We stage street concerts with percussion robots that hang from poles, and we need the body for a two-arm one.
We build the arms, each with its own striker. The body carries and aims them, and our crew fits it to each site's poles.

1. Ten bodies a year.
2. One arm points forward and one rearward. Both are aimed together, at least 30° above and 30° below level, from end to end within 3 s, up to six times a minute.
3. An arm with its striker weighs 0.45 kg and puts up to 1.4 N m on its pivot. It bolts on through two 7 mm holes, 28 mm apart along the arm.
4. The aim holds while the power is on. Without power the arms may sink slowly, but must not drop.
5. The body hangs overhead, out of reach, from two fixing points. Our pole brackets take M8 threaded rod and need 60 mm of it free of the body.
6. Each fixing point can be aimed 25° up, down and to either side, and locked with no more than a spanner. One point alone carries the body and arms while the other is fitted. Supply one point complete; the other's loose parts are ordered per site.
7. There is a place to loop our 4 mm steel safety tether.
8. Without arms and pole rods, the body stays within 550 mm long, 400 mm deep and 300 mm high at every aim, and within 2.5 kg.
9. Our 24 V control box stands apart and holds all the electronics. The aiming drive and its sensing share one six-pole GX16 plug. The strikers have their own leads, which need tying points.
10. It works outdoors in dry weather and damp air, and survives a passing shower.
11. It stands unaided on a bench with its arms level, and its drive and pivots can be laid open with no more than a spanner.

## Design

**What the arms and the pole ask**

Two arms at 1.4 N m each make 2.8 N m to hold and move. They only need aiming, as each brings its own striker, so the drive can be slow. Hanging from one fixing point is the other hard case: the weight then acts half a body length from the point that holds it.

**One screw for two arms**

A stepper at each pivot is the obvious layout. Two steppers need eight poles and the plug has six. A 42 mm stepper also gives about 0.2 N m when running, so each would need a reducer of at least 7 to 1.

One stepper on a central vertical lead screw takes four poles and leaves two for a home switch. The screw lifts a carrier, and two links rock the opposed shoulders together.

The screw is Tr8 with 4 mm lead. At 45 % efficiency, 2π × 0.2 / 0.004 × 0.45 gives 140 N, and 360 rpm gives 24 mm/s. An 8 mm lead would be faster but gives only about 90 N, and its 20° lead angle is well above the friction angle of about 12°, so loaded arms would drive it back.

**Lever, link and travel**

The link pin sits 43 mm from the pivot, the link is 49.8 mm between eyes and the carrier travels 50 mm. That swings the shoulders from 33.6° up to 33.9° down. The pin lies 7° under the shoulder's axis, which keeps the link off dead centre: at the arms-down end, link and lever still meet at 42°.

That end is also the worst for force. One millimetre of lift turns a shoulder 0.032 rad there, so 1.4 N m asks 45 N and both arms 90 N, against 140 N.

**A gap narrower than the motor**

The body is two upright plates with the shoulders between them. A 30 mm shoulder, two 1.5 mm bush flanges and 1 mm of side play make a 34 mm gap. The motor is 42.3 mm wide. Opening the gap to suit it would mean packing out both pivots, so the motor sits in a pocket 4.15 mm deep in each plate, which leaves 4.85 mm of wood.

The plates are 9 mm plywood. Aluminium of the same mass would be 2.3 mm thick and less than a fifth as stiff in bending. Plywood also takes mortises, pockets and edge screws, and at ten a year it is routed without tooling. All pockets of a plate open on its inner face, so one set-up cuts them. Sheet thickness varies, so each batch is measured and the joints follow it.

**Pivots that stay when the side comes off**

A stainless sleeve is screwed onto each M8 pivot bolt and makes a stud of it on the left plate. A wing nut clamps the right plate against the sleeve and not against the shoulder, which turns on two acetal bushes.

Each shoulder is two 15 mm plywood layers. The link's 3.6 mm slot is then a shallow cut in each seam face, where a solid block would need a deep, narrow one.

**Thrust, guides and home**

The arms' weight pulls the screw upward. A sealed 625 bearing therefore enters a 15 mm plywood plate from below and bears on the wood; a bent stainless retainer shuts it in against thrust the other way. The motor stands shaft down on a 9 mm shelf above and is joined by a beam coupling.

The carrier is printed in PETG, as it combines the nut's recess, two link slots and two guide seats. It runs on two 4 mm ground rods in brass bushes. The links are 3 mm phosphor bronze, laser-cut and reamed, on greased steel pins. The bearing plate is the lower stop, and a 50 mm sleeve on the rear rod is the upper one. The home switch sits at the arms-up end, so sinking arms move away from it.

**Legs that end in a ball**

A hinged bracket aims about one axis, and the poles need two. Each leg therefore ends in two plates that pinch a 48 mm ball in 20 mm holes, with the M8 rod bonded through it. Beech is turned easily at this number.

The bolts stand on a 39 mm square, which clears the ball by 0.6 mm and still lets the rod swing about 29° before it meets bolts or plates. Disc springs under the bolt heads keep the bolts tight as the wood moves. At 370 N a bolt, the seats hold 4 × 370 / 0.909 × 0.3 × 0.010 × 2 = 9.8 N m.

Body and arms, less the ball and rod, are about 2.55 kg at 205 mm, or 5.1 N m. Fittings already on the far end, some 0.2 kg at 410 mm, raise that to about 5.9.

All four leg plates are one routed part, and the two legs have the same woodwork turned half round. Glued braces and root blocks join the plates.

**Leads**

The motor takes four poles and the switch two. Their leads join in one wrap, held by a clip on the left plate; a saddle above it takes the plug. Four holes in that plate tie the strikers' leads.

**Building from the left**

The left leg is glued up and bolted to its plate, and the pivot studs go on. The drive is built on the bench, laid into the plate's housings and screwed fast. Only then is the motor's shaft locked in its coupling, as the housings have now set the drive's length. The shoulders slide onto their studs and the links are pinned to the carrier. The right leg, plate and ball close it with three wing nuts. For service the same three nuts free that side.

**Check against the brief**

1. Ten a year: met, with no tooling beyond simple drilling jigs.
2. Aim: met, 33.6° up and 33.9° down; home trips 1.5 mm before the upper end, at about 32°. Full travel takes 50 / 24 = 2.1 s plus ramps: met. Six moves take about 13 s a minute, within the 15 s that I allow the motor. That limit means (15 × 9.7 + 45 × 1.1) / 60 = 3.2 W; the warming, estimated at 30 K, is to be tested.
3. Arms: met, 90 N asked of 140 N; holes 7 mm, 28 mm apart.
4. Holding: met under power by the motor's current. At rest 0.3 A holds about 0.36 × 0.3 / 0.9 = 0.12 N m, and the arms' 90 N asks at most 90 × 0.004 / (2π) = 0.06. There is no brake. The screw is only just self-locking, and striking may let the arms creep down: to be tested. If they drop, the screw needs a brake. There is no encoder either, so lost steps show only at the next homing.
5. Rod: met, 78 mm stands free of the clamp head.
6. Aiming the fixing: met, about 29°, and locked by wing nuts with a spanner on the bolt heads. The right point is complete; the left one's loose parts are ordered per site. One clamp holding the robot: met by calculation, 9.8 N m against 5.9. The loss of grip as the ball dries, friction and the effect of striking are to be tested.
7. Tether: it loops round the top tie bolt, with 8 mm of room above the motor. A straight top edge would leave only 4.25 mm of wood over that bolt's hole, so both body plates rise there in a crest 24 mm high, which leaves 28.25 mm. Before release they must pass a drop onto the tether, which is still to be tested.
8. Size: met, measured over the wing nuts and the crests: about 473 long, 351 deep with the arms level and 279 high with them fully down. Mass: met, estimated at 1.75 kg, or about 1.95 with the second fixing's parts.
9. Plug and tying points: met.
10. Weather: to be tested. The bearing is sealed, but the body is open and the motor is not sealed: it needs a cover if water gets in. Varnish on the cut wood isn't in the model yet and must be added.
11. Bench and service: met. The one fitted fixing, 0.2 kg at about 215 mm, shifts the centre of mass by 0.2 × 215 / 1.75 = 25 mm, and the soles reach 42 mm. Beyond about 12° down the shoulders' noses reach below the soles, so that part of the swing is for the pole only.

design.py (build123d, millimetres) builds the pieces and their assembly, and ends with product, the parts list, where each made piece names the folder of its shop programs. Its other words: bodies: what moves as one, the first standing still; joins: how the copies of a body hold; joints: a tree, each at 0 in the pose drawn; holds_by: the pair that keeps a setting, or hand, or load; lifted: off the floor for this move; stops: copies that meet at the end of a range; loops: pins that close a linkage; couples: gears, screws, belts and cables; followers: pushed along until they touch; cables: drawn only; order: each copy with the way it comes from, and how far; show: about six seconds of the product at work; yearly: how many are made in a year; spec: the ratings, loads, sizes and flows of such a product; turn: leaves its place by turning; drives: what moves each axis; tools: tool points with their payload; unit: two parts of one bought reducer or screw. Part 1 of 2:

FILE: design.py
"""V4: the plywood body of a two-arm street percussion robot.

One stepper and lead screw lift a carrier, which rocks two opposed shoulders through links. This axis aims the arms and does not strike:
each arm, which isn't fitted, brings its own striker and its own lead from the control box.
Two truss legs end in ball clamps for the rods that fix the robot to a pole, high out of reach: the body is open and has no guards.
Overhead it hangs by both clamps, with a steel tether round the tie bolt; the left clamp's ball, rod and bolts aren't fitted here.
Each leg is bolted to its own body plate. The drive and the pivots are screwed to the left one; three wing nuts free the right side and lay them open.
X runs along the legs, Y from front to rear, Z up the screw.
"""

from math import atan2, ceil, cos, degrees, hypot, radians, sin, sqrt

from build123d import *


# Sheets and routed joints. Each batch of plywood is measured, and its two thicknesses entered here: every mortise, notch and housing follows them
PLY = 9
THICK_PLY = 15
FIT = 0.1  # a mortise or housing is so much wider than what it takes
RELIEF_R = 1.6  # corner relief for a 3 mm cutter
LEAD_IN, SMALL_LEAD_IN = 0.5, 0.3
TENON = 10
M3_HOLE, M6_HOLE, M8_HOLE = 3.4, 6.6, 8.5
TAPPING_PILOT, TAPPING_HOLE, PILOT_SPARE = 2, 3.2, 1  # for 2.9 mm screws; a pilot hole goes on past the tip

# Body
HEIGHT = 232
BODY_IN = 17  # centre to a body plate's inner face
BODY_OUT = BODY_IN + PLY
NOTCH = 16  # depth of the notches that take the legs' tongues
TIE_EDGE = 8.5  # tie bolt, root bolts and root tenons from the legs' top and bottom edges
TIE_Z = (TIE_EDGE, HEIGHT - TIE_EDGE)
CREST = 24  # the body plates rise so far above HEIGHT over the tie bolt, which takes the tether's pull
PIVOT_Y, PIVOT_Z = 83, 40.5
LOBE_R = 31
SWEEP_R, SWEEP_DEPTH = 53, 2  # pocket that clears a shoulder
GROOVE_R, GROOVE_W, GROOVE_DEPTH, GROOVE_FROM, GROOVE_ARC = 57.5, 3.6, 1, 22, 19
LEAD_HOLE_D, LEAD_HOLE_Y, LEAD_HOLE_Z = 6.5, 45, (87.5, 186.5)  # left plate, for the arms' leads and their ties
BODY_CROWN = [(31, HEIGHT), (43, 221.5), (51, 207.5), (55, 191.5)]
BODY_WAIST = [BODY_CROWN[-1], (47.5, 175), (42, 157), (40.5, 141), (42, 121), (46, 102), (52, 85), (61, 71), (73, 65), (PIVOT_Y, PIVOT_Z + LOBE_R)]
BODY_FOOT = [(PIVOT_Y, PIVOT_Z - LOBE_R), (72, 11), (59, 13.5), (49, 9.5), (42, 2.5), (36, 0)]  # the sole

# Legs
LEG_IN = 21.8  # centre to a truss plate's inner face
LEG_OUT = LEG_IN + PLY
BRACE_X, BRACE_Z, BRACE_PITCH = 118, 83.5, 117
BRACE_TENON_Z = (BRACE_Z - BRACE_PITCH / 2, BRACE_Z + BRACE_PITCH / 2)
BRACE_WAIST, BRACE_SHOULDER, BRACE_CROWN = 17.5, 8, 3
BRACE_WINDOW = [(0, 14), (3.5, 16), (5.8, 22), (8, 32), (11, 44), (12.8, 52), (11.5, 57.5), (6.5, 60.3), (0, 61)]
BOSS_R, BLEND_R = 10.5, 3.2  # swelling round a brace mortise, and the blends into it
ROOT_X = BODY_OUT + PLY / 2
ROOT_END, ROOT_CROWN = 14.5, 17.5  # height of a root block at its ends and middle
HEAD_X, HEAD_Z, HEAD_R = 205, 55.5, 30
SEAT_D = 20
CLAMP_PITCH, EAR_R = 39, 8
CLAMP_HOLES = [(HEAD_X + i * CLAMP_PITCH / 2, HEAD_Z + k * CLAMP_PITCH / 2) for i in (-1, 1) for k in (-1, 1)]
SINK_D, SINK_DEPTH = 12.5, 5  # takes an M6 nut, or a bolt's washer and springs
DISCS, DISC_D, DISC_BORE, DISC_T, DISC_STACK = 6, 12, 6.2, 0.6, 3.9  # disc springs under each clamp bolt's head, as pressed by 370 N
TRUSS_BACK = [(39, HEIGHT), (80, 187.5), (118, 149), (150, 120.5), (175, 100.5), (192, 89.8), (209, 84.8)]
TRUSS_BELLY = [(196, 28.5), (160, 25), (118, 19), (70, 7.5), (42, 0)]  # it ends in a flat sole
WINDOW_TOP = [(BODY_OUT, 212), (70, 173.5), (118, 133), (150, 105), (168, 87), (179, 69)]
WINDOW_SILL = [(178, 47.5), (160, 39), (138, 33.5), (118, 32), (100, 26), (80, 21.5), (55, 20.5), (BODY_OUT, 21.5)]

# Ball and mounting rod
BALL_D = 48  # the wing nuts spring the plates' ends onto it; they are drawn straight
BALL_BORE, BALL_SINK_D, BALL_SINK_AT = 8.2, 18, 12  # the rod is bonded right through, and its nut sunk so far behind the centre
ROD_L, ROD_OUT, ROD_DROOP = 130, 108, 4  # M8 x 1.25, for the pole fixing

# Shoulders: u toward the nose and v upward, from the pivot
SHOULDER_ANGLE = 27.5
NOSE = [(54.5, 28), (66, 27.2), (77, 24), (86.5, 15.3), (92.5, 0)]
NECK = [NOSE[0], (46.7, 20.3), (35, 16.3), (23, 17.3)]
TAIL_R, TAIL_UP, TAIL_DOWN = 50, 33, 17  # the tail's arc, in degrees from its axis
TAIL_TOP = [(8, 21), (-12, 25.5), (-30, 27.5)]
TAIL_UNDER = [(6, -19.5), (-12, -18.5), (-30, -16.5)]
ARM_HOLE_D, ARM_HOLES = 7, (54, 82)
LEVER, LEVER_DROP = 43, 7  # pivot to link pin, and its angle under the axis, which keeps the link off dead centre
LEVER_END = (-LEVER * cos(radians(LEVER_DROP)), -LEVER * sin(radians(LEVER_DROP)))
PIN_D, PIN_SEAT, PIN_GRIP = 4, 3.95, 2 * THICK_PLY + 2 * FIT  # right through the tail, so that it can be driven out again
PIN_HEAD_D, PIN_HEAD, PIN_END = 6, 1, 1.8  # its head and an E-clip keep it in
E_CLIP_GROOVE, E_CLIP_D, E_CLIP_T = 3.2, 7, 0.6
DOWEL_D, DOWEL_L, DOWEL_U = 6, 20, (34, -22)
DOWEL_HOLE_DEPTH = DOWEL_L / 2 + 0.5
SLOT_HALF = 1.8  # half the width of a link's slot
TAIL_SLOT = [(-38.5, -22), (-32, 36), (-62, 36), (-62, -22)]  # its depth in the tail
THRUST_D, THRUST_T = 24, 2  # large washer that spreads the sleeve's end over the wood
SLEEVE_D, SLEEVE_BORE, SLEEVE_THREAD = 11.9, 8.4, 12  # its left end is tapped M8
SLEEVE_L = 2 * (BODY_IN + SWEEP_DEPTH - THRUST_T)
BUSH_BORE, BUSH_SEAT, BUSH_D, BUSH_L = 12.1, 16, 16.08, 12  # the shank is knurled
BUSH_FLANGE_D, BUSH_FLANGE = THRUST_D, 1.5  # leaves 1 mm of side play for the sheets to swell

# Motor and its shelf; the mounting face is NEMA 17
MOTOR_W, MOTOR_L, MOTOR_CAP, MOTOR_HOLES = 42.3, 39, 9, 31
STATOR_W = 41.7  # a little below the two caps
PILOT_D, PILOT_H, SHAFT_D, SHAFT_L, SHAFT_FLAT = 22, 2, 5, 24, 2
MOTOR_PLUG_W, MOTOR_PLUG_H, MOTOR_PLUG_DEEP, MOTOR_PLUG_OUT, MOTOR_PLUG_GRIP = 8.5, 7.5, 4, 0.8, 0.05
SHELF_Z, SHELF_Y, SHELF_CORNER = 163, 35, 3
SHELF_TONGUE = SHELF_Y - SHELF_CORNER
PILOT_HOLE = PILOT_D + 2 * FIT
MOTOR_Z = SHELF_Z + PLY
MOTOR_PLUG_Z = MOTOR_Z + MOTOR_L - 5
MOTOR_SINK_D, MOTOR_SINK, MOTOR_THREAD = 6.5, 3, 4.5
HOUSING_DEPTH = MOTOR_W / 2 - BODY_IN  # the tie bolt clamps the plates onto the motor
MOTOR_SCREWS = [(i * MOTOR_HOLES / 2, k * MOTOR_HOLES / 2) for i in (-1, 1) for k in (-1, 1)]

# Lead screw Tr8 x 4 with two starts and turned ends, its nut, coupling and 625 thrust bearing
SCREW_D, SCREW_LEAD, SCREW_L = 8, 4, 130
JOURNAL_D, JOURNAL_L, JOURNAL_THREAD, SCREW_TOP = 5, 12.5, 8.5, 8.5  # the lower end is threaded M5; the upper is like the motor's shaft, with a flat
NUT_FLANGE_D, NUT_FLANGE, NUT_D, NUT_PILOT, NUT_BODY, NUT_CIRCLE = 22, 3.5, 10.2, 1.5, 10, 16
NUT_SCREWS = [(NUT_CIRCLE / 2 * cos(radians(a)), NUT_CIRCLE / 2 * sin(radians(a))) for a in (0, 90, 180, 270)]
COUPLING_D, COUPLING_L, COUPLING_SCREW, COUPLING_SCREW_L = 19, 25, 4, 5
BEARING_D, BEARING_W, BEARING_RING, BEARING_SHIELD = 16, 5, 8.5, 13.8
BEARING_SEAT = BEARING_D + FIT  # room for the epoxy

# Bearing plate, and the steel retainer that shuts the bearing in from below
FOOT_TOP, FOOT_Y, FOOT_BORE = 36, 25, 12.5
FOOT_Z, FOOT_MIDDLE = FOOT_TOP - THICK_PLY, FOOT_TOP - THICK_PLY / 2
SCREW_Z = FOOT_Z + BEARING_W - JOURNAL_L
COUPLING_Z = SCREW_Z + SCREW_L - SCREW_TOP
RETAINER_T, RETAINER_W, RETAINER_BEND, RETAINER_CORNER = 2, 30, 2, 2
RETAINER_H = FOOT_Z - 0.3  # its flanges end just above the soles; the drive stands on them while it is built or lies open
RETAINER_SCREWS, RETAINER_SCREW_L = [(0, s * 13.5) for s in (-1, 1)], 13

# Shelf and bearing plate are screwed to the floors of the left plate's housings, and stay clear of the right plate's
HOUSED_LEFT, HOUSED_RIGHT = BODY_IN + HOUSING_DEPTH, BODY_IN + HOUSING_DEPTH - 2 * FIT
HOUSINGS = [(2 * SHELF_TONGUE, PLY, SHELF_Z + PLY / 2), (2 * FOOT_Y, THICK_PLY, FOOT_MIDDLE)]  # width, height, middle
HOUSING_CORNER = 1  # the chamfer mill runs so far inside the walls
FRAME_SCREW_Y, FRAME_SCREW_L = (-9, 9), 16
FRAME_SCREWS = [(y, z) for _, _, z in HOUSINGS for y in FRAME_SCREW_Y]
FRAME_PILOT_DEPTH = FRAME_SCREW_L - (PLY - HOUSING_DEPTH) + PILOT_SPARE

# Carrier, guides and links
GUIDE_D, GUIDE_HOLE, GUIDE_L, GUIDE_AT = 4, 4.1, 148, (5.5, 19.5)
GUIDES = [(s * GUIDE_AT[0], s * GUIDE_AT[1]) for s in (-1, 1)]  # the rear one
GUIDE_SOCKET = FOOT_Z + GUIDE_L - SHELF_Z + 2 * FIT
GUIDE_BUSH_SEAT, GUIDE_BUSH_D, GUIDE_BUSH_BORE, GUIDE_BUSH_L = 6, 6.04, 4.1, 16  # the shank is knurled
GUIDE_FLANGE_D, GUIDE_FLANGE = 12, 1.5
CARRIER_W, CARRIER_L, CARRIER_H, CARRIER_TOP = 32, 63, 26, 67
CARRIER_WEB = 16.4  # above the recess that takes the nut's flange
CARRIER_PIN_Y, CARRIER_PIN_DOWN = 27, 5.5
LINK_SCREW_D, LINK_SCREW_L, LINK_SCREW_HEAD_D, LINK_SCREW_HEAD, INSERT_L = 3.98, 25, 7, 3, 4  # shoulder screw in a heat-set insert
LINK_T, LINK_EYE_R, LINK_WAIST, LINK_BORE = 3, 4.5, 6, 4.05
TAIL_PIN = (PIVOT_Y - LEVER * cos(radians(SHOULDER_ANGLE + LEVER_DROP)), PIVOT_Z - LEVER * sin(radians(SHOULDER_ANGLE + LEVER_DROP)))
CARRIER_PIN = (CARRIER_PIN_Y, CARRIER_TOP - CARRIER_PIN_DOWN)
LINK_L = hypot(TAIL_PIN[0] - CARRIER_PIN[0], TAIL_PIN[1] - CARRIER_PIN[1])
LINK_LEAN = degrees(atan2(TAIL_PIN[0] - CARRIER_PIN[0], CARRIER_PIN[1] - TAIL_PIN[1]))
TRAVEL = 50  # swings the shoulders about 34 degrees each way from level
LIFT_LOW = FOOT_TOP - (CARRIER_TOP - CARRIER_H)
LIFT_HIGH = LIFT_LOW + TRAVEL
STOP_D, STOP_BORE, STOP_L = 10, 4.2, 50  # sleeve on the rear guide rod, which butts on the shelf
STOP_Z = CARRIER_TOP + GUIDE_FLANGE + LIFT_HIGH
STOP_SEAT, STOP_SINK = STOP_D + 2 * FIT, STOP_Z + STOP_L - SHELF_Z

# Home switch, subminiature 20 x 10 x 6.4, on the bearing plate's front edge: home is with the arms up
SWITCH_L, SWITCH_H, SWITCH_T, SWITCH_HOLES, SWITCH_HOLE_DOWN = 19.8, 10.2, 6.4, 9.5, 7.3
SWITCH_X, SWITCH_Y, SWITCH_Z = 4.5, -FOOT_Y - SWITCH_T / 2, FOOT_MIDDLE + SWITCH_HOLE_DOWN
SWITCH_TAGS, SWITCH_TAG = (-8.1, 0.7, 8), 3.5  # common, normally open, normally closed
SWITCH_PILOT, SWITCH_PILOT_DEPTH, SWITCH_HOLE = 1.6, 7.5, 2.4
SWITCH_SCREWS = [SWITCH_X + s * SWITCH_HOLES / 2 for s in (-1, 1)]
BLADE_L, BLADE_W, BLADE_HINGE, BLADE_RISE, KNUCKLE_R, CURL_R = 14.5, 3.6, -8, 16, 0.8, 1.3  # its lever stands up by BLADE_RISE degrees
BLADE_TOP = SWITCH_Z + BLADE_L * sin(radians(BLADE_RISE)) + CURL_R * (1 + cos(radians(BLADE_RISE)))
BLADE_PRESSED = 3  # with the carrier on its low stop; the switch trips at 1.5 and bottoms at 4
CARRIER_STEP = round(BLADE_TOP - BLADE_PRESSED - FOOT_TOP, 1)
SWITCH_LEAD_D, SWITCH_LEAD_AT = 3.5, (-29.5, 25)  # hole in the left plate

# On the left plate's outer face, a P-clip grips the leads and a saddle holds their GX16 plug, which looks past the rear edge
LEAD_D = 5.5
CLIP_WALL, CLIP_W, CLIP_REACH, CLIP_SCREW = 1.2, 9, 9, (-4, 62)
PLUG_D, PLUG_L, PLUG_BARREL_D, PLUG_BARREL_L = 18, 34, 13, 20
PLUG_END = (-BODY_OUT - PLUG_BARREL_D / 2, 24, 120)
SADDLE_T, SADDLE_W, SADDLE_L, SADDLE_HOLES, SADDLE_Y = 1, 10, 32, 24, 31
SADDLE_SCREWS = [(SADDLE_Y, PLUG_END[2] + s * SADDLE_HOLES / 2) for s in (-1, 1)]

# Fasteners
WASHER_T = 1.6
HEXAGON = {5: (8, 3.5, 4.7), 6: (10, 4, 5.2), 8: (13, 5.3, 6.8)}  # across flats, head, nut
WING = {6: (26.5, 12, 11.5, 5, 2.6), 8: (30.5, 14.5, 14, 6.5, 3.2)}  # span, height, foot, boss, wing
LOCK_RING = {5: (6.2, 7.5, 6.4), 8: (9.2, 12.2, 10.4)}  # height, and the nylon ring's cone; on the lead screw and the root bolts
CLAMP_WING_ANGLES = (-11, 112, 80, -8)
TIE_WING_ANGLE = 125

BASE = (Align.CENTER, Align.CENTER, Align.MIN)
HUNG = (Align.CENTER, Align.CENTER, Align.MAX)


def flipped(points):
    """The points mirrored about the sketch's x axis."""
    return [(a, -b) for a, b in points]


def relief(x, y, toward_x, toward_y):
    """Centre of the relief for the inside corner at x, y, whose opening lies toward the given signs."""
    step = (RELIEF_R - 0.1) / sqrt(2)
    return (x + toward_x * step, y + toward_y * step)


def mortise(width, height):
    """A rectangular mortise with its play and four corner reliefs."""
    w, h = width + FIT, height + FIT
    with BuildSketch() as hole:
        Rectangle(w, h)
        with Locations(*[relief(i * w / 2, k * h / 2, -i, -k) for i in (-1, 1) for k in (-1, 1)]):
            Circle(RELIEF_R)
    return hole.sketch


def with_tenons(outline, reach, length, width, places):
    """The outline with chamfered tenons on both sides, from reach outward, relieved at their roots."""
    with BuildSketch() as tenon:
        Rectangle(2 * (reach + length), width)
        chamfer(tenon.vertices(), LEAD_IN)
    with BuildSketch() as blank:
        add(outline)
        with Locations(*[(0, v) for v in places]):
            add(tenon.sketch)
        with Locations(*[(i * (reach + RELIEF_R - 0.1), v + k * width / 2) for v in places for i in (-1, 1) for k in (-1, 1)]):
            Circle(RELIEF_R, mode=Mode.SUBTRACT)
    return blank.sketch


def rims(part, axis, at, diameters):
    """The circular edges of these diameters that lie in the plane at that place along the axis."""
    return [e for e in part.edges().filter_by(GeomType.CIRCLE) if any(abs(2 * e.radius - d) < 1e-3 for d in diameters) and abs(e.arc_center.dot(axis.direction) - at) < 1e-3]


def body_outline():
    notch_y = LEG_IN + PLY / 2
    with BuildSketch() as outline:
        with BuildLine():
            # The crest runs out in the notch, which cuts its side straight
            TangentArc((0, HEIGHT + CREST), (notch_y, HEIGHT), tangent=(1, 0))
            Line((notch_y, HEIGHT), BODY_CROWN[0])
            Spline(BODY_CROWN)
            Spline(BODY_WAIST)
            ThreePointArc(BODY_WAIST[-1], (PIVOT_Y + LOBE_R, PIVOT_Z), BODY_FOOT[0])
            Spline(BODY_FOOT, tangents=[(-1, 0), (-1, 0)])
            Polyline(BODY_FOOT[-1], (0, 0), (0, HEIGHT + CREST))
        make_face()
        with Locations((notch_y, 0), (notch_y, HEIGHT)):
            add(mortise(PLY, 2 * NOTCH), mode=Mode.SUBTRACT)
        mirror(about=Plane.YZ)
        with Locations(*[(s * PIVOT_Y, PIVOT_Z) for s in (-1, 1)], *[(0, z) for z in TIE_Z]):
            Circle(M8_HOLE / 2, mode=Mode.SUBTRACT)
    return outline.sketch


def body_plate(side):
    """A body plate with its inner face on x = 0; side is 1 for the right one and -1 for the left."""
    outline = body_outline()
    housings = [Pos(0, z) * mortise(width, height) for width, height, z in HOUSINGS]
    with BuildPart() as plate:
        with BuildSketch(Plane.YZ):
            add(outline)
        extrude(amount=side * PLY)
        with BuildSketch(Plane.YZ):
            with Locations(*[(s * PIVOT_Y, PIVOT_Z) for s in (-1, 1)]):
                Circle(SWEEP_R)
        extrude(amount=side * SWEEP_DEPTH, mode=Mode.SUBTRACT)
        # The motor is wider than the body's gap and sits in a pocket above the shelf's housing
        with BuildSketch(Plane.YZ):
            with Locations((0, MOTOR_Z + MOTOR_L / 2)):
                RectangleRounded(MOTOR_W + 0.7, MOTOR_L + 4, RELIEF_R)
            add(housings)
        extrude(amount=side * HOUSING_DEPTH, mode=Mode.SUBTRACT)
        # Lead-ins round the housings and the pivot holes
        for width, height, z in HOUSINGS:
            with BuildSketch(Plane.YZ):
                with Locations((0, z)):
                    RectangleRounded(width + FIT + 2 * LEAD_IN, height + FIT + 2 * LEAD_IN, HOUSING_CORNER + LEAD_IN)
            extrude(amount=LEAD_IN, dir=(side, 0, 0), taper=45, mode=Mode.SUBTRACT)
        chamfer(rims(plate, Axis.X, side * SWEEP_DEPTH, [M8_HOLE]), LEAD_IN)
    return plate.part


def make_left_body_plate():
    blank = body_plate(-1)
    with BuildPart() as plate:
        add(blank)
        with BuildSketch(Plane.YZ):
            with Locations(*[(s * LEAD_HOLE_Y, z) for s in (-1, 1) for z in LEAD_HOLE_Z]):
                Circle(LEAD_HOLE_D / 2)
            with Locations(SWITCH_LEAD_AT):
                Circle(SWITCH_LEAD_D / 2)
            with Locations(*FRAME_SCREWS):
                Circle(TAPPING_HOLE / 2)
            with Locations(CLIP_SCREW, *SADDLE_SCREWS):
                Circle(TAPPING_PILOT / 2)
        extrude(amount=-PLY, mode=Mode.SUBTRACT)
        with BuildSketch(Plane.YZ):
            with BuildLine(mode=Mode.PRIVATE):
                groove = CenterArc((-PIVOT_Y, PIVOT_Z), GROOVE_R, GROOVE_FROM, GROOVE_ARC)
            SlotArc(groove, GROOVE_W)
            mirror(about=Plane.YZ)
        extrude(amount=-GROOVE_DEPTH, mode=Mode.SUBTRACT)
    return plate.part


def make_right_body_plate():
    return body_plate(1)


def make_truss_plate():
    """Lies from y = 0 to PLY, with its counterbores in the face at y = PLY."""
    hole = mortise(PLY, TENON)
    with BuildPart() as plate:
        with BuildSketch(Plane.XZ) as outline:
            with BuildLine():
                Polyline(WINDOW_TOP[0], (BODY_OUT, HEIGHT - NOTCH), (BODY_IN, HEIGHT - NOTCH), (BODY_IN, HEIGHT), TRUSS_BACK[0])
                Spline(TRUSS_BACK)
                Polyline(TRUSS_BACK[-1], (HEAD_X, HEAD_Z), TRUSS_BELLY[0])
                Spline(TRUSS_BELLY)
                Polyline(TRUSS_BELLY[-1], (BODY_IN, 0), (BODY_IN, NOTCH), (BODY_OUT, NOTCH), WINDOW_SILL[-1])
                Spline(WINDOW_SILL)
                Line(WINDOW_SILL[0], WINDOW_TOP[-1])
                Spline(WINDOW_TOP)
            make_face()
            chamfer(outline.vertices().group_by(Axis.X)[0], LEAD_IN)
            with Locations((HEAD_X, HEAD_Z)):
                Circle(HEAD_R)
            with Locations(*CLAMP_HOLES[2:]):
                Circle(EAR_R)
            with Locations(*[(BRACE_X, z) for z in BRACE_TENON_Z]):
                Circle(BOSS_R)
            rounds = [((BRACE_X, z), BOSS_R) for z in BRACE_TENON_Z] + [(c, EAR_R) for c in CLAMP_HOLES[2:]]
            fillet([v for v in outline.vertices() if any(abs(hypot(v.X - x, v.Y - z) - r) < 1e-3 for (x, z), r in rounds)], BLEND_R)
            with Locations(relief(BODY_OUT, NOTCH, -1, 1), relief(BODY_OUT, HEIGHT - NOTCH, -1, -1)):
                Circle(RELIEF_R, mode=Mode.SUBTRACT)
            with Locations(*[(BRACE_X, z) for z in BRACE_TENON_Z], *[(ROOT_X, z) for z in TIE_Z]):
                add(hole, mode=Mode.SUBTRACT)
            with Locations((HEAD_X, HEAD_Z)):
                Circle(SEAT_D / 2, mode=Mode.SUBTRACT)
            with Locations(*CLAMP_HOLES):
                Circle(M6_HOLE / 2, mode=Mode.SUBTRACT)
        extrude(amount=PLY, dir=(0, 1, 0))
        with BuildSketch(Plane.XZ.offset(-PLY)):
            with Locations(*CLAMP_HOLES):
                Circle(SINK_D / 2)
        extrude(amount=SINK_DEPTH, mode=Mode.SUBTRACT)
    return plate.part


def make_brace():
    """The waisted cross piece of a leg, about its middle."""
    top, neck = BRACE_PITCH / 2 + BRACE_SHOULDER, BRACE_PITCH / 2 - BRACE_SHOULDER
    with BuildSketch() as outline:
        with BuildLine():
            ThreePointArc((-LEG_IN, top), (0, top + BRACE_CROWN), (LEG_IN, top))
            for s in (-1, 1):
                Line((s * LEG_IN, top), (s * LEG_IN, neck))
            mirror(about=Plane.XZ)
            for s in (-1, 1):
                Spline([(s * y, z) for y, z in [(LEG_IN, neck), (14, 27), (BRACE_WAIST / 2, 0), (14, -27), (LEG_IN, -neck)]])
        make_face()
    with BuildSketch() as windows:
        with BuildLine():
            Spline(BRACE_WINDOW + [(-y, z) for y, z in BRACE_WINDOW[-2:0:-1]], periodic=True)
        make_face()
        mirror(about=Plane.XZ)
    blank = with_tenons(outline.sketch, LEG_IN, PLY, TENON, (-BRACE_PITCH / 2, BRACE_PITCH / 2))
    with BuildPart() as brace:
        with BuildSketch(Plane.YZ):
            add(blank)
            add(windows.sketch, mode=Mode.SUBTRACT)
        extrude(amount=PLY / 2, both=True)
    return brace.part


def make_root_block():
    """Joins a leg's truss plates at the body, about its bolt, with the straight edge down."""
    end, crown = ROOT_END - TIE_EDGE, ROOT_CROWN - TIE_EDGE
    with BuildSketch() as outline:
        with BuildLine():
            Polyline((-LEG_IN, end), (-LEG_IN, -TIE_EDGE), (LEG_IN, -TIE_EDGE), (LEG_IN, end))
            ThreePointArc((LEG_IN, end), (0, crown), (-LEG_IN, end))
        make_face()
    blank = with_tenons(outline.sketch, LEG_IN, PLY, TENON, (0,))
    with BuildPart() as block:
        with BuildSketch(Plane.YZ):
            add(blank)
            Circle(M8_HOLE / 2, mode=Mode.SUBTRACT)
        extrude(amount=PLY / 2, both=True)
    return block.part


def make_motor_shelf():
    """Its underside is on z = 0; its corners run straight into the two tongues."""
    rear = [(-HOUSED_LEFT, SHELF_TONGUE), (-BODY_IN, SHELF_TONGUE), (SHELF_CORNER - BODY_IN, SHELF_Y),
            (BODY_IN - SHELF_CORNER, SHELF_Y), (BODY_IN, SHELF_TONGUE), (HOUSED_RIGHT, SHELF_TONGUE)]
    underside = Plane.XY.rotated((180, 0, 0))
    with BuildPart() as shelf:
        with BuildSketch():
            Polygon(*flipped(rear), *rear[::-1], align=None)
        extrude(amount=PLY)
        Cylinder(PILOT_HOLE / 2, PLY, align=BASE, mode=Mode.SUBTRACT)
        with Locations(underside), Locations(*MOTOR_SCREWS):
            CounterBoreHole(M3_HOLE / 2, MOTOR_SINK_D / 2, MOTOR_SINK)
        with Locations(*GUIDES):
            Cylinder(GUIDE_HOLE / 2, GUIDE_SOCKET, align=BASE, mode=Mode.SUBTRACT)
        with Locations(GUIDES[1]):
            Cylinder(STOP_SEAT / 2, STOP_SINK, align=BASE, mode=Mode.SUBTRACT)
        chamfer(rims(shelf, Axis.Z, 0, [GUIDE_HOLE]) + rims(shelf, Axis.Z, STOP_SINK, [GUIDE_HOLE]), LEAD_IN)
        with Locations(*[along((-HOUSED_LEFT, y, PLY / 2), LEFT) for y in FRAME_SCREW_Y]):
            Cylinder(TAPPING_PILOT / 2, FRAME_PILOT_DEPTH, align=HUNG, mode=Mode.SUBTRACT)
    return shelf.part


def make_bearing_plate():
    """Its underside is on z = 0. The arms pull the screw upward, so the bearing goes in from below, against the wood."""
    with BuildPart() as plate:
        with BuildSketch():
            with Locations((-HOUSED_LEFT, 0)):
                Rectangle(HOUSED_LEFT + HOUSED_RIGHT, 2 * FOOT_Y, align=(Align.MIN, Align.CENTER))
            Circle(FOOT_BORE / 2, mode=Mode.SUBTRACT)
            with Locations(*GUIDES):
                Circle(GUIDE_HOLE / 2, mode=Mode.SUBTRACT)
        extrude(amount=THICK_PLY)
        Cylinder(BEARING_SEAT / 2, BEARING_W, align=BASE, mode=Mode.SUBTRACT)
        chamfer(rims(plate, Axis.Z, 0, [BEARING_SEAT]) + rims(plate, Axis.Z, THICK_PLY, [GUIDE_HOLE]), LEAD_IN)
        with Locations(*RETAINER_SCREWS):
            Cylinder(TAPPING_PILOT / 2, RETAINER_SCREW_L - RETAINER_T + PILOT_SPARE, align=BASE, mode=Mode.SUBTRACT)
        with Locations(*[along((-HOUSED_LEFT, y, THICK_PLY / 2), LEFT) for y in FRAME_SCREW_Y]):
            Cylinder(TAPPING_PILOT / 2, FRAME_PILOT_DEPTH, align=HUNG, mode=Mode.SUBTRACT)
        with Locations(*[along((x, -FOOT_Y, THICK_PLY / 2), FRONT) for x in SWITCH_SCREWS]):
            Cylinder(SWITCH_PILOT / 2, SWITCH_PILOT_DEPTH, align=HUNG, mode=Mode.SUBTRACT)
    return plate.part


def make_bearing_retainer():
    """A channel with its back on z = 0; it bears on the bearing's outer ring and closes the guide rods' holes."""
    with BuildPart() as retainer:
        with BuildSketch(Plane.YZ):
            RectangleRounded(2 * FOOT_Y, 4 * RETAINER_H, RETAINER_BEND + RETAINER_T, align=(Align.CENTER, Align.MIN))
            offset(amount=-RETAINER_T, mode=Mode.SUBTRACT)
            Rectangle(4 * FOOT_Y, RETAINER_H, align=(Align.CENTER, Align.MIN), mode=Mode.INTERSECT)
        extrude(amount=RETAINER_W / 2, both=True)
        fillet(retainer.edges().filter_by(Axis.Y).group_by(Axis.Z)[-1], RETAINER_CORNER)
        Hole(FOOT_BORE / 2)
        with Locations(*RETAINER_SCREWS):
            Hole(TAPPING_HOLE / 2)
    return retainer.part


def shoulder_layer(side):
    """Half a shoulder about its pivot, nose along +y, with the seam on x = 0; side is the sign of x that it fills."""
    tail = [(-TAIL_R * cos(radians(a)), TAIL_R * sin(radians(a))) for a in (TAIL_UP, 0, -TAIL_DOWN)]
    with BuildPart() as layer:
        with BuildSketch(Plane.YZ) as outline:
            with BuildLine():
                Spline(NOSE + flipped(NOSE[-2::-1]))
                Spline(NECK + TAIL_TOP + [tail[0]])
                ThreePointArc(tail)
                Spline(flipped(NECK) + TAIL_UNDER + [tail[-1]])
            make_face()
            fillet(outline.vertices().sort_by(Axis.X)[:2], 4)
            Circle(BUSH_SEAT / 2, mode=Mode.SUBTRACT)
            with Locations(*[(u, 0) for u in ARM_HOLES]):
                Circle(ARM_HOLE_D / 2, mode=Mode.SUBTRACT)
            with Locations(LEVER_END):
                Circle(PIN_SEAT / 2, mode=Mode.SUBTRACT)
        extrude(amount=side * THICK_PLY)
        # Slot in which the link swings
        with BuildSketch(Plane.YZ):
            Polygon(*TAIL_SLOT, align=None)
        extrude(amount=side * SLOT_HALF, mode=Mode.SUBTRACT)
        # Blind holes for the dowels
        with BuildSketch(Plane.YZ):
            with Locations(*[(u, 0) for u in DOWEL_U]):
                Circle((DOWEL_D + FIT) / 2)
        extrude(amount=side * DOWEL_HOLE_DEPTH, mode=Mode.SUBTRACT)
        chamfer(rims(layer, Axis.X, 0, [DOWEL_D + FIT]) + rims(layer, Axis.X, side * SLOT_HALF, [PIN_SEAT]), LEAD_IN)
    return layer.part


def make_shoulder_layer_a():
    return shoulder_layer(1)


def make_shoulder_layer_b():
    return shoulder_layer(-1)


def flanged_bush(bore, d, length, flange_d, flange, edge):
    """The flange stands on z = 0 and the shank hangs below it."""
    with BuildPart() as bush:
        Cylinder(flange_d / 2, flange, align=BASE)
        Cylinder(d / 2, length, align=HUNG)
        Hole(bore / 2)
        chamfer(rims(bush, Axis.Z, -length, [d]) + rims(bush, Axis.Z, flange, [bore]), edge)
    return bush.part


def make_pivot_bush():
    return flanged_bush(BUSH_BORE, BUSH_D, BUSH_L, BUSH_FLANGE_D, BUSH_FLANGE, LEAD_IN)


def make_guide_bush():
    return flanged_bush(GUIDE_BUSH_BORE, GUIDE_BUSH_D, GUIDE_BUSH_L, GUIDE_FLANGE_D, GUIDE_FLANGE, SMALL_LEAD_IN)


def make_pivot_sleeve():
    """Screwed onto the pivot bolt, it makes a fixed stud of it; it takes the wing nut's force, so that the shoulder stays free."""
    with BuildPart() as sleeve:
        Cylinder(SLEEVE_D / 2, SLEEVE_L)
        Hole(4)
        chamfer(rims(sleeve, Axis.Z, -SLEEVE_L / 2, [SLEEVE_D]) + rims(sleeve, Axis.Z, SLEEVE_L / 2, [SLEEVE_D, 8]), SMALL_LEAD_IN)
        with Locations((0, 0, SLEEVE_L / 2 - SLEEVE_THREAD)):
            Cylinder(SLEEVE_BORE / 2, SLEEVE_L, align=HUNG, mode=Mode.SUBTRACT)
    return sleeve.part


def make_carrier():
    """The drive piece, with its top on z = 0."""
    with BuildPart() as carrier:
        Box(CARRIER_W, CARRIER_L, CARRIER_H, align=HUNG)
        chamfer(carrier.edges().filter_by(Axis.Z), 1)
        with Locations(*[(0, s * CARRIER_L / 2) for s in (-1, 1)]):
            Box(2 * SLOT_HALF, CARRIER_L - 2 * (CARRIER_PIN_Y - LINK_EYE_R - 0.5), CARRIER_H, align=HUNG, mode=Mode.SUBTRACT)
        Hole((NUT_D + 0.3) / 2)
        with Locations(*NUT_SCREWS):
            Hole(M3_HOLE / 2)
        with Locations((0, 0, -CARRIER_WEB)):
            Cylinder((NUT_FLANGE_D + 1) / 2, CARRIER_H, align=HUNG, mode=Mode.SUBTRACT)
        chamfer(rims(carrier, Axis.Z, -CARRIER_H, [NUT_FLANGE_D + 1]), LEAD_IN)
        with Locations(*GUIDES):
            CounterSinkHole(GUIDE_BUSH_SEAT / 2, GUIDE_BUSH_SEAT / 2 + SMALL_LEAD_IN, counter_sink_angle=90)
        # Rebates for the link screws' heads, and the step that presses the home switch
        with Locations(*[(CARRIER_W / 2, s * CARRIER_L / 2) for s in (-1, 1)]):
            Box(2 * LINK_SCREW_HEAD, CARRIER_L - 2 * CARRIER_PIN_Y + LINK_SCREW_HEAD_D + 1, CARRIER_H, align=HUNG, mode=Mode.SUBTRACT)
        with Locations((0, -CARRIER_L / 2, -CARRIER_H)):
            Box(CARRIER_W, CARRIER_L - 2 * FOOT_Y + 1, CARRIER_STEP, align=BASE, mode=Mode.SUBTRACT)
        with Locations(Plane.YZ.offset(CARRIER_W / 2 - LINK_SCREW_HEAD)), Locations(*[(s * CARRIER_PIN_Y, -CARRIER_PIN_DOWN) for s in (-1, 1)]):
            CounterSinkHole(PIN_D / 2, PIN_D / 2 + SMALL_LEAD_IN, counter_sink_angle=90)
    return carrier.part


def make_link():
    """Hangs from its upper eye at the origin."""
    with BuildPart() as link:
        with BuildSketch(Plane.YZ) as outline:
            Rectangle(LINK_WAIST, LINK_L, align=(Align.CENTER, Align.MAX))
            with Locations((0, 0), (0, -LINK_L)):
                Circle(LINK_EYE_R)
            fillet([v for v in outline.vertices() if abs(abs(v.X) - LINK_WAIST / 2) < 1e-3], 6)
            with Locations((0, 0), (0, -LINK_L)):
                Circle(LINK_BORE / 2, mode=Mode.SUBTRACT)
        extrude(amount=LINK_T / 2, both=True)
        chamfer(rims(link, Axis.X, LINK_T / 2, [LINK_BORE]), SMALL_LEAD_IN)
    return link.part


def make_ball():
    """The rod leaves along +z."""
    with BuildPart() as ball:
        Sphere(BALL_D / 2)
        Hole(BALL_BORE / 2)
        with Locations((0, 0, -BALL_SINK_AT)):
            Cylinder(BALL_SINK_D / 2, BALL_D, align=HUNG, mode=Mode.SUBTRACT)
    return ball.part


# Bought parts


def make_motor():
    """NEMA 17 stepper, standing on its mounting face with the shaft down."""
    with BuildPart() as motor:
        for z, length, width, corner in ((0, MOTOR_CAP, MOTOR_W, 3), (MOTOR_CAP, MOTOR_L - 2 * MOTOR_CAP, STATOR_W, 4.3), (MOTOR_L - MOTOR_CAP, MOTOR_CAP, MOTOR_W, 3)):
            with BuildSketch(Plane.XY.offset(z)) as section:
                Rectangle(width, width)
                chamfer(section.vertices(), corner)
            extrude(amount=length)
        chamfer(motor.faces().sort_by(Axis.Z)[-1].edges(), 0.4)
        Cylinder(PILOT_D / 2, PILOT_H, align=HUNG)
        chamfer(rims(motor, Axis.Z, -PILOT_H, [PILOT_D]), LEAD_IN)
        with Locations((0, 0, MOTOR_L)):
            CounterBoreHole((SHAFT_D + 0.1) / 2, 5, 2.5)
            with Locations(*MOTOR_SCREWS):
                CounterBoreHole(1.5, 3, 2)
        with Locations((0, -MOTOR_W / 2, MOTOR_PLUG_Z - MOTOR_Z)):
            Box(MOTOR_PLUG_W, 2 * MOTOR_PLUG_DEEP, MOTOR_PLUG_H, mode=Mode.SUBTRACT)
    return motor.part


def make_motor_shaft():
    with BuildPart() as shaft:
        with Locations((0, 0, -SHAFT_L)):
            Cylinder(SHAFT_D / 2, SHAFT_L + MOTOR_L - 3, align=BASE)
        chamfer(shaft.edges().filter_by(GeomType.CIRCLE), 0.4)
        with Locations((0, SHAFT_FLAT, -SHAFT_L)):
            Box(SHAFT_D, SHAFT_D, 18, align=(Align.CENTER, Align.MIN, Align.MIN), mode=Mode.SUBTRACT)
    return shaft.part


def make_motor_plug():
    """Its face is on y = 0; the four cores leave by the square mouth."""
    with BuildPart() as plug:
        Box(MOTOR_PLUG_W + MOTOR_PLUG_GRIP, MOTOR_PLUG_DEEP + MOTOR_PLUG_OUT, MOTOR_PLUG_H, align=(Align.CENTER, Align.MIN, Align.CENTER))
        Box(4.2, 2, 4.2, mode=Mode.SUBTRACT)
    return plug.part


def make_coupling():
    with BuildPart() as coupling:
        Cylinder(COUPLING_D / 2, COUPLING_L, align=BASE)
        chamfer(coupling.edges().filter_by(GeomType.CIRCLE), LEAD_IN)
        Hole(SHAFT_D / 2)
        # Flexure slits
        for k in range(4):
            with Locations((0, 2.5 * (-1) ** k, COUPLING_L / 2 + 2.5 * (k - 1.5))):
                Box(COUPLING_D, COUPLING_D - 2, 0.6, mode=Mode.SUBTRACT)
        with BuildSketch(Plane.XZ):
            with Locations((0, COUPLING_SCREW), (0, COUPLING_L - COUPLING_SCREW)):
                Circle(2)
        extrude(amount=-COUPLING_D, mode=Mode.SUBTRACT)
    return coupling.part


def make_lead_screw():
    """A shoulder at each end of the thread: the bearing is drawn against the lower one, and the coupling rests on the upper."""
    with BuildPart() as screw:
        Cylinder(JOURNAL_D / 2, SCREW_L, align=BASE)
        chamfer(screw.edges().filter_by(GeomType.CIRCLE), LEAD_IN)
        with Locations((0, 0, JOURNAL_L)):
            Cylinder(SCREW_D / 2, SCREW_L - JOURNAL_L - SCREW_TOP, align=BASE)
        with Locations((0, SHAFT_FLAT, SCREW_L)):
            Box(JOURNAL_D, JOURNAL_D, SCREW_TOP - 1, align=(Align.CENTER, Align.MIN, Align.MAX), mode=Mode.SUBTRACT)
    return screw.part


def make_lead_nut():
    with BuildPart() as nut:
        Cylinder(NUT_FLANGE_D / 2, NUT_FLANGE, align=BASE)
        with Locations((0, 0, -NUT_PILOT)):
            Cylinder(NUT_D / 2, NUT_PILOT + NUT_FLANGE + NUT_BODY, align=BASE)
        chamfer(rims(nut, Axis.Z, NUT_FLANGE + NUT_BODY, [NUT_D]), LEAD_IN)
        Hole((SCREW_D + 0.1) / 2)
        with Locations(*NUT_SCREWS):
            Hole(1.5)
    return nut.part


def make_bearing_outer_ring():
    """With its two seals, which lie a little below its faces."""
    with BuildPart() as ring:
        Cylinder(BEARING_D / 2, BEARING_W, align=BASE)
        Hole((BEARING_RING + 0.1) / 2)
        with Locations((0, 0, 0), (0, 0, BEARING_W)):
            Cylinder(BEARING_SHIELD / 2, 0.6, mode=Mode.SUBTRACT)
    return ring.part


def make_switch():
    """Its top is on z = 0, with a groove for the lever's knuckle; the three solder tags point down."""
    with BuildPart() as switch:
        Box(SWITCH_L, SWITCH_T, SWITCH_H, align=HUNG)
        with Locations(*[(x, 0, -SWITCH_H) for x in SWITCH_TAGS]):
            Box(0.6, 2.8, SWITCH_TAG, align=HUNG)
        with Locations(Plane.XZ):
            with Locations((BLADE_HINGE, 0)):
                Cylinder(KNUCKLE_R + 0.03, BLADE_W + 0.1, mode=Mode.SUBTRACT)
            with Locations(*[(s * SWITCH_HOLES / 2, -SWITCH_HOLE_DOWN) for s in (-1, 1)]):
                Hole(SWITCH_HOLE / 2)
    return switch.part


def make_switch_lever():
    """Lies along +x from its hinge, and ends in a curl."""
    with BuildPart() as lever:
        with BuildSketch(Plane.XZ):
            Circle(KNUCKLE_R)
            Rectangle(BLADE_L, 0.3, align=(Align.MIN, Align.MIN))
            with Locations((BLADE_L, CURL_R)):
                Circle(CURL_R)
        extrude(amount=BLADE_W / 2, both=True)
    return lever.part


def make_cable_clip():
    """P-clip lying on x = 0, with its screw hole at the origin and its loop toward +y."""
    r = LEAD_D / 2 + CLIP_WALL
    with BuildPart() as clip:
        with BuildSketch():
            with Locations((0, -CLIP_W / 2)):
                Rectangle(2 * CLIP_WALL, CLIP_W / 2 + CLIP_REACH, align=(Align.MIN, Align.MIN))
            with Locations((r, CLIP_REACH)):
                Circle(r)
                Circle(LEAD_D / 2, mode=Mode.SUBTRACT)
        extrude(amount=CLIP_W / 2, both=True)
        with Locations(Plane.YZ.offset(2 * CLIP_WALL)):
            Hole(TAPPING_HOLE / 2)
    return clip.part


def make_plug_saddle():
    """Two-hole saddle with its feet on z = 0, over a barrel that lies along y."""
    r = PLUG_BARREL_D / 2
    with BuildPart() as saddle:
        with BuildSketch(Plane.XZ):
            Rectangle(SADDLE_L, SADDLE_T, align=(Align.CENTER, Align.MIN))
            for half, mode in ((r + SADDLE_T, Mode.ADD), (r, Mode.SUBTRACT)):
                Rectangle(2 * half, r, align=(Align.CENTER, Align.MIN), mode=mode)
                with Locations((0, r)):
                    Circle(half, mode=mode)
            split(bisect_by=Plane.XZ, keep=Keep.BOTTOM)
        extrude(amount=SADDLE_W / 2, both=True)
        with Locations(*[(s * SADDLE_HOLES / 2, 0) for s in (-1, 1)]):
            Hole(TAPPING_HOLE / 2)
    return saddle.part


def make_plug():
    """Six-pole cable plug: the leads enter at z = 0, and a groove keys its nose."""
    with BuildPart() as plug:
        Cylinder(PLUG_BARREL_D / 2, PLUG_BARREL_L, align=BASE)
        with Locations((0, 0, PLUG_BARREL_L)):
            Cylinder(PLUG_D / 2, 9, align=BASE)
            Cylinder(6, PLUG_L - PLUG_BARREL_L, align=BASE)
        with Locations((0, 0, PLUG_L)):
            with PolarLocations(3.5, 6):
                Hole(0.8, 6)
            with Locations((0, 6)):
                Box(1.6, 2, 10, mode=Mode.SUBTRACT)
    return plug.part


def make_ring(bore, d, width):
    with BuildPart() as ring:
        Cylinder(d / 2, width, align=BASE)
        Hole(bore / 2)
    return ring.part


def make_insert():
    with BuildPart() as insert:
        Cylinder(PIN_D / 2, INSERT_L, align=HUNG)
        Hole(1.5)
    return insert.part


def make_pin(d, length, edge=0.4):
    with BuildPart() as pin:
        Cylinder(d / 2, length, align=BASE)
        chamfer(pin.edges().filter_by(GeomType.CIRCLE), edge)
    return pin.part


def make_link_pin():
    """Its head stands on z = 0."""
    with BuildPart() as pin:
        Cylinder(PIN_D / 2, PIN_GRIP + PIN_END, align=HUNG)
        chamfer(rims(pin, Axis.Z, -PIN_GRIP - PIN_END, [PIN_D]), 0.4)
        Cylinder(PIN_HEAD_D / 2, PIN_HEAD, align=BASE)
        with BuildSketch(Plane.XY.offset(-PIN_GRIP)):
            Circle(PIN_D)
            Circle(E_CLIP_GROOVE / 2, mode=Mode.SUBTRACT)
        extrude(amount=-E_CLIP_T - 0.05, mode=Mode.SUBTRACT)
    return pin.part


def make_e_clip():
    """Open toward +x."""
    with BuildPart() as clip:
        with BuildSketch():
            Circle(E_CLIP_D / 2)
            Circle(E_CLIP_GROOVE / 2, mode=Mode.SUBTRACT)
            Rectangle(E_CLIP_D, E_CLIP_GROOVE - 0.5, align=(Align.MIN, Align.CENTER), mode=Mode.SUBTRACT)
        extrude(amount=E_CLIP_T)
    return clip.part


def shank(d, length):
    with BuildPart() as bar:
        Cylinder(d / 2, length, align=HUNG)
        chamfer(rims(bar, Axis.Z, -length, [d]), min(0.12 * d, 0.6))
    return bar.part


def hexagon(flats, height):
    with BuildPart() as block:
        Cylinder(flats * 0.58, height, align=BASE)
        chamfer(block.edges().filter_by(GeomType.CIRCLE), flats * 0.062)
        with BuildSketch():
            RegularPolygon(flats / 2, 6, major_radius=False)
        extrude(amount=height, mode=Mode.INTERSECT)
    return block.part


def make_bolt(d, length):
    head, bar = hexagon(*HEXAGON[d][:2]), shank(d, length)
    with BuildPart() as bolt:
        add([head, bar])
    return bolt.part


def make_nut(d):
    blank = hexagon(HEXAGON[d][0], HEXAGON[d][2])
    with BuildPart() as nut:
        add(blank)
        Hole(d / 2)
    return nut.part


def make_lock_nut(d):
    blank, (height, foot, top) = make_nut(d), LOCK_RING[d]
    with BuildPart() as nut:
        add(blank)
        with Locations((0, 0, HEXAGON[d][2])):
            Cone(foot / 2, top / 2, height - HEXAGON[d][2], align=BASE)
        Hole(d / 2)
    return nut.part


def make_disc_springs():
    """Pairs in series, as one stack that bears on its inner rims."""
    inner, outer, land, pitch = DISC_BORE / 2, DISC_D / 2, 0.5, DISC_STACK / DISCS
    cone = pitch - DISC_T
    pair = [(inner, 2 * pitch), (inner, pitch + cone), (outer - land, pitch), (inner, DISC_T), (inner, 0), (inner + land, 0), (outer, cone), (outer, pitch + DISC_T), (inner + land, 2 * pitch)]
    with BuildPart() as stack:
        with BuildSketch(Plane.XZ):
            with Locations(*[(0, k * pitch) for k in range(0, DISCS, 2)]):
                Polygon(*pair, align=None)
        revolve(axis=Axis.Z)
    return stack.part


def make_wing_nut(d):
    """Square-winged (American) form."""
    span, height, foot, boss, wing = WING[d]
    with BuildPart() as nut:
        Cone(foot / 2, foot * 0.4, boss, align=BASE)
        fillet(nut.edges().filter_by(GeomType.CIRCLE).sort_by(Axis.Z)[-1], 0.8)
        with BuildSketch(Plane.XZ) as wings:
            Polygon((d / 2, 1), (foot * 0.45, 1), (span / 2, height * 0.5), (span / 2, height), (span * 0.29, height), (d * 0.6, boss - 1), align=None)
            fillet(wings.vertices().sort_by(Axis.Y)[-3:], 2)
            mirror(about=Plane.YZ)
        extrude(amount=wing / 2, both=True)
        Hole(d / 2)
    return nut.part


def make_socket_screw(d, length, head_d=0, head=0):
    """A cap screw or, without a head, a set screw."""
    bar = shank(d, length)
    with BuildPart() as screw:
        add(bar)
        if head:
            Cylinder(head_d / 2, head, align=BASE)
        with BuildSketch(Plane.XY.offset(head)):
            RegularPolygon(d * 5 / 12 if head else d / 4, 6, major_radius=False)
        extrude(amount=-(head * 0.55 if head else length * 0.39), mode=Mode.SUBTRACT)
    return screw.part


def make_link_screw():
    """Shoulder screw: the link turns on its ground shank."""
    blank = make_socket_screw(3, LINK_SCREW_L + INSERT_L, LINK_SCREW_HEAD_D, LINK_SCREW_HEAD)
    with BuildPart() as screw:
        add(blank)
        Cylinder(LINK_SCREW_D / 2, LINK_SCREW_L, align=HUNG)
    return screw.part


def make_pan_screw(d, length, head_d, head, point=0):
    bar = shank(d, length - point)
    with BuildPart() as screw:
        add(bar)
        if point:
            with Locations((0, 0, -length)):
                Cone(0.2, d * 0.38, point, align=BASE)
        Cylinder(head_d / 2, head, align=BASE)
        fillet(rims(screw, Axis.Z, head, [head_d]), head * 0.5)
        with Locations((0, 0, head)), PolarLocations(0, 2, angular_range=180):
            Box(d, d / 5, head * 0.6, align=HUNG, mode=Mode.SUBTRACT)
    return screw.part


def along(origin, direction, turn=0):
    """A place whose z axis points along x or y, turned about it."""
    return Plane(origin, x_dir=(0, 1, 0) if direction[0] else (1, 0, 0), z_dir=direction).location * Rot(0, 0, turn)

def shoulder_angle(lift):
    """The shoulders' angle above level with the carrier so far above its drawn place."""
    dy, dz = PIVOT_Y - CARRIER_PIN[0], CARRIER_PIN[1] + lift - PIVOT_Z
    reach = hypot(dy, dz)
    c = (LEVER**2 + reach**2 - LINK_L**2) / (2 * LEVER * reach)
    return degrees(atan2(sqrt(1 - c * c), c) - atan2(dz, dy)) - LEVER_DROP


RIGHT, LEFT, FRONT, REAR, UP, DOWN = (1, 0, 0), (-1, 0, 0), (0, -1, 0), (0, 1, 0), (0, 0, 1), (0, 0, -1)
HALF_TURN = (Rot(0, 0, 180), Rot(0, 0, 0))  # front then rear, or left then right
OVER = Rot(180, 0, 0)

if __name__ == "__main__":
    truss, brace, root = make_truss_plate(), make_brace(), make_root_block()
    layer_a, layer_b, link = make_shoulder_layer_a(), make_shoulder_layer_b(), make_link()
    pivot_bush, sleeve, guide_bush = make_pivot_bush(), make_pivot_sleeve(), make_guide_bush()
    pin, e_clip, dowel, guide_rod = make_link_pin(), make_e_clip(), make_pin(DOWEL_D, DOWEL_L, 0.8), make_pin(GUIDE_D, GUIDE_L)
    root_bolt, pivot_bolt = make_bolt(8, 35), make_bolt(8, 75)
    upper_bolt, lower_bolt, disc_springs = make_bolt(6, 75), make_bolt(6, 70), make_disc_springs()
    washer_8, washer_6, thrust_washer = make_ring(8.4, 16, WASHER_T), make_ring(6.4, 12, WASHER_T), make_ring(8.4, THRUST_D, THRUST_T)
    wing_8, wing_6, nut_6, lock_nut = make_wing_nut(8), make_wing_nut(6), make_nut(6), make_lock_nut(8)
    motor_screw, nut_screw = make_socket_screw(3, 10, 5.5, 3), make_socket_screw(3, 20, 5.5, 3)
    coupling_screw, link_screw, insert = make_socket_screw(4, COUPLING_SCREW_L), make_link_screw(), make_insert()
    case_screw, switch_screw = make_pan_screw(3, 30, 5.6, 2.4), make_pan_screw(2.2, 13, 4.2, 1.8, 1.5)
    frame_screw, retainer_screw, clip_screw = (make_pan_screw(2.9, length, 5.5, 2.4, 2.3) for length in (FRAME_SCREW_L, RETAINER_SCREW_L, 9.5))

    shoulders = [turn * Pos(0, PIVOT_Y, PIVOT_Z) * Rot(SHOULDER_ANGLE, 0, 0) for turn in HALF_TURN]
    ball_place = Pos(HEAD_X, 0, HEAD_Z) * Rot(0, 90 + ROD_DROOP, 0)
    flats_right = Rot(0, 0, -90)
    root_out = BODY_OUT + PLY
    sink_y = LEG_OUT - SINK_DEPTH
    head_y = sink_y + WASHER_T + DISC_STACK

    assembly = Compound(children=[
        Pos(-BODY_IN, 0, 0) * make_left_body_plate(),  # Left body plate-1
        Pos(BODY_IN, 0, 0) * make_right_body_plate(),  # Right body plate-1
        Pos(0, 0, SHELF_Z) * make_motor_shelf(),  # Motor shelf-1
        Pos(0, 0, FOOT_Z) * make_bearing_plate(),  # Bearing plate-1
        Pos(0, 0, FOOT_Z) * OVER * make_bearing_retainer(),  # Bearing retainer-1
        *[Pos(x, y, FOOT_Z - RETAINER_T) * OVER * retainer_screw for x, y in RETAINER_SCREWS],  # Retainer screw
        *[along((-BODY_OUT, y, z), LEFT) * frame_screw for y, z in FRAME_SCREWS],  # Frame screw
        *[turn * Pos(0, y, 0) * truss for turn in HALF_TURN for y in (LEG_IN, -LEG_OUT)],  # Truss plate
        *[turn * Pos(BRACE_X, 0, BRACE_Z) * brace for turn in HALF_TURN],  # Brace
        *[turn * Pos(ROOT_X, 0, z) * Rot(a, 0, 0) * root for turn in HALF_TURN for z, a in zip(TIE_Z, (0, 180))],  # Root block
        along((-root_out - WASHER_T, 0, TIE_Z[1]), LEFT) * make_bolt(8, 85),  # Tie bolt-1
        *[along((s * (root_out + WASHER_T), 0, TIE_Z[0]), (s, 0, 0)) * root_bolt for s in (-1, 1)],  # Root bolt
        *[along((s * (BODY_IN - WASHER_T), 0, TIE_Z[0]), (-s, 0, 0)) * lock_nut for s in (-1, 1)],  # Lock nut M8
        *[along((-BODY_OUT - WASHER_T, s * PIVOT_Y, PIVOT_Z), LEFT) * pivot_bolt for s in (-1, 1)],  # Pivot bolt
        *[along((s * x, 0, TIE_Z[0]), (s * way, 0, 0)) * washer_8 for s in (-1, 1) for x, way in ((root_out, 1), (BODY_IN, -1))],  # Washer M8
        *[along((-BODY_OUT, s * PIVOT_Y, PIVOT_Z), LEFT) * washer_8 for s in (-1, 1)],  # Washer M8
        along((-root_out, 0, TIE_Z[1]), LEFT) * washer_8,  # Washer M8-7
        *[along((i * SLEEVE_L / 2, s * PIVOT_Y, PIVOT_Z), (i, 0, 0)) * thrust_washer for i in (-1, 1) for s in (-1, 1)],  # Thrust washer
        *[along((BODY_OUT, s * PIVOT_Y, PIVOT_Z), RIGHT) * wing_8 for s in (-1, 1)],  # Wing nut M8
        along((root_out, 0, TIE_Z[1]), RIGHT, TIE_WING_ANGLE) * wing_8,  # Wing nut M8-3
        *[along((-x, -sink_y, z), FRONT, 30) * nut_6 for x, z in CLAMP_HOLES],  # Nut M6
        *[along((x, head_y, z), REAR) * upper_bolt for x, z in CLAMP_HOLES if z > HEAD_Z],  # Upper clamp bolt
        *[along((x, head_y, z), REAR) * lower_bolt for x, z in CLAMP_HOLES if z < HEAD_Z],  # Lower clamp bolt
        *[along((x, y, z), way) * washer_6 for y, way in ((-LEG_OUT, FRONT), (sink_y, REAR)) for x, z in CLAMP_HOLES],  # Washer M6
        *[along((x, sink_y + WASHER_T, z), REAR) * disc_springs for x, z in CLAMP_HOLES],  # Disc springs
        *[along((x, -LEG_OUT - WASHER_T, z), FRONT, a) * wing_6 for (x, z), a in zip(CLAMP_HOLES, CLAMP_WING_ANGLES)],  # Wing nut M6
        ball_place * make_ball(),  # Ball-1
        ball_place * Pos(0, 0, ROD_OUT) * shank(8, ROD_L),  # Mounting rod-1
        ball_place * Pos(0, 0, -BALL_SINK_AT) * OVER * make_nut(8),  # Rod nut-1
        *[place * layer_a for place in shoulders],  # Shoulder layer A
        *[place * layer_b for place in shoulders],  # Shoulder layer B
        *[place * along((s * THICK_PLY, 0, 0), (s, 0, 0)) * pivot_bush for place in shoulders for s in (1, -1)],  # Pivot bush
        *[along((0, s * PIVOT_Y, PIVOT_Z), LEFT) * sleeve for s in (-1, 1)],  # Pivot sleeve
        *[place * along((-DOWEL_L / 2, u, 0), RIGHT) * dowel for place in shoulders for u in DOWEL_U],  # Dowel
        *[place * along((THICK_PLY, *LEVER_END), RIGHT) * pin for place in shoulders],  # Link pin
        *[place * along((THICK_PLY - PIN_GRIP, *LEVER_END), LEFT, SHOULDER_ANGLE) * e_clip for place in shoulders],  # E-clip
        *[along((CARRIER_W / 2 - LINK_SCREW_HEAD, s * CARRIER_PIN[0], CARRIER_PIN[1]), RIGHT) * link_screw for s in (-1, 1)],  # Link screw
        *[along((-CARRIER_W / 2, s * CARRIER_PIN[0], CARRIER_PIN[1]), LEFT) * insert for s in (-1, 1)],  # Insert
        *[turn * Pos(0, *CARRIER_PIN) * Rot(LINK_LEAN, 0, 0) * link for turn in HALF_TURN],  # Link
        Pos(0, 0, CARRIER_TOP) * make_carrier(),  # Carrier-1
        *[Pos(x, y, CARRIER_TOP) * guide_bush for x, y in GUIDES],  # Guide bush
        *[Pos(x, y, FOOT_Z) * guide_rod for x, y in GUIDES],  # Guide rod
        Pos(*GUIDES[1], STOP_Z) * make_ring(STOP_BORE, STOP_D, STOP_L),  # Stop sleeve-1
        Pos(0, 0, CARRIER_TOP - CARRIER_WEB - NUT_FLANGE) * make_lead_nut(),  # Lead nut-1
        *[Pos(x, y, CARRIER_TOP) * nut_screw for x, y in NUT_SCREWS],  # Nut screw
        Pos(0, 0, SCREW_Z) * flats_right * make_lead_screw(),  # Lead screw-1
        Pos(0, 0, FOOT_Z) * make_ring(JOURNAL_D, BEARING_RING, BEARING_W),  # Bearing inner ring-1
        Pos(0, 0, FOOT_Z) * make_bearing_outer_ring(),  # Bearing outer ring-1
        Pos(0, 0, FOOT_Z) * OVER * make_lock_nut(5),  # Lock nut M5-1
        Pos(0, 0, COUPLING_Z) * flats_right * make_coupling(),  # Coupling-1
        *[along((SHAFT_FLAT + COUPLING_SCREW_L, 0, COUPLING_Z + z), RIGHT) * coupling_screw for z in (COUPLING_SCREW, COUPLING_L - COUPLING_SCREW)],  # Coupling screw
        Pos(0, 0, MOTOR_Z) * make_motor(),  # Motor-1
        Pos(0, 0, MOTOR_Z) * flats_right * make_motor_shaft(),  # Motor shaft-1
        *[Pos(x, y, MOTOR_Z + MOTOR_L - 2) * case_screw for x, y in MOTOR_SCREWS],  # Motor case screw
        *[Pos(x, y, SHELF_Z + MOTOR_SINK) * OVER * motor_screw for x, y in MOTOR_SCREWS],  # Motor screw
        Pos(0, -MOTOR_W / 2 - MOTOR_PLUG_OUT, MOTOR_PLUG_Z) * make_motor_plug(),  # Motor plug-1
        Pos(SWITCH_X, SWITCH_Y, SWITCH_Z) * make_switch(),  # Home switch-1
        Pos(SWITCH_X + BLADE_HINGE, SWITCH_Y, SWITCH_Z) * Rot(0, -BLADE_RISE, 0) * make_switch_lever(),  # Switch lever-1
        *[along((x, -FOOT_Y - SWITCH_T, FOOT_MIDDLE), FRONT) * switch_screw for x in SWITCH_SCREWS],  # Switch screw
        Pos(-BODY_OUT, *CLIP_SCREW) * Rot(0, 0, 180) * make_cable_clip(),  # Cable clip-1
        along((-BODY_OUT - 2 * CLIP_WALL, *CLIP_SCREW), LEFT) * clip_screw,  # Clip screw-1
        *[along((-BODY_OUT - SADDLE_T, y, z), LEFT) * clip_screw for y, z in SADDLE_SCREWS],  # Clip screw
        along((-BODY_OUT, SADDLE_Y, PLUG_END[2]), LEFT, 90) * make_plug_saddle(),  # Plug saddle-1
        along(PLUG_END, REAR) * make_plug(),  # Plug-1
    ])


def copies(name, *numbers):
    return [f"{name}-{n}" for n in numbers]


def routed(folder, finish="black melamine"):
    return {"folder": folder, "material": "plywood", "finish": finish}


def tapped(d, pitch, start, end):
    return {"male": False, "d": d, "pitch": pitch, "from": start, "to": end}


def threaded(d, pitch, start, end):
    return {**tapped(d, pitch, start, end), "male": True}
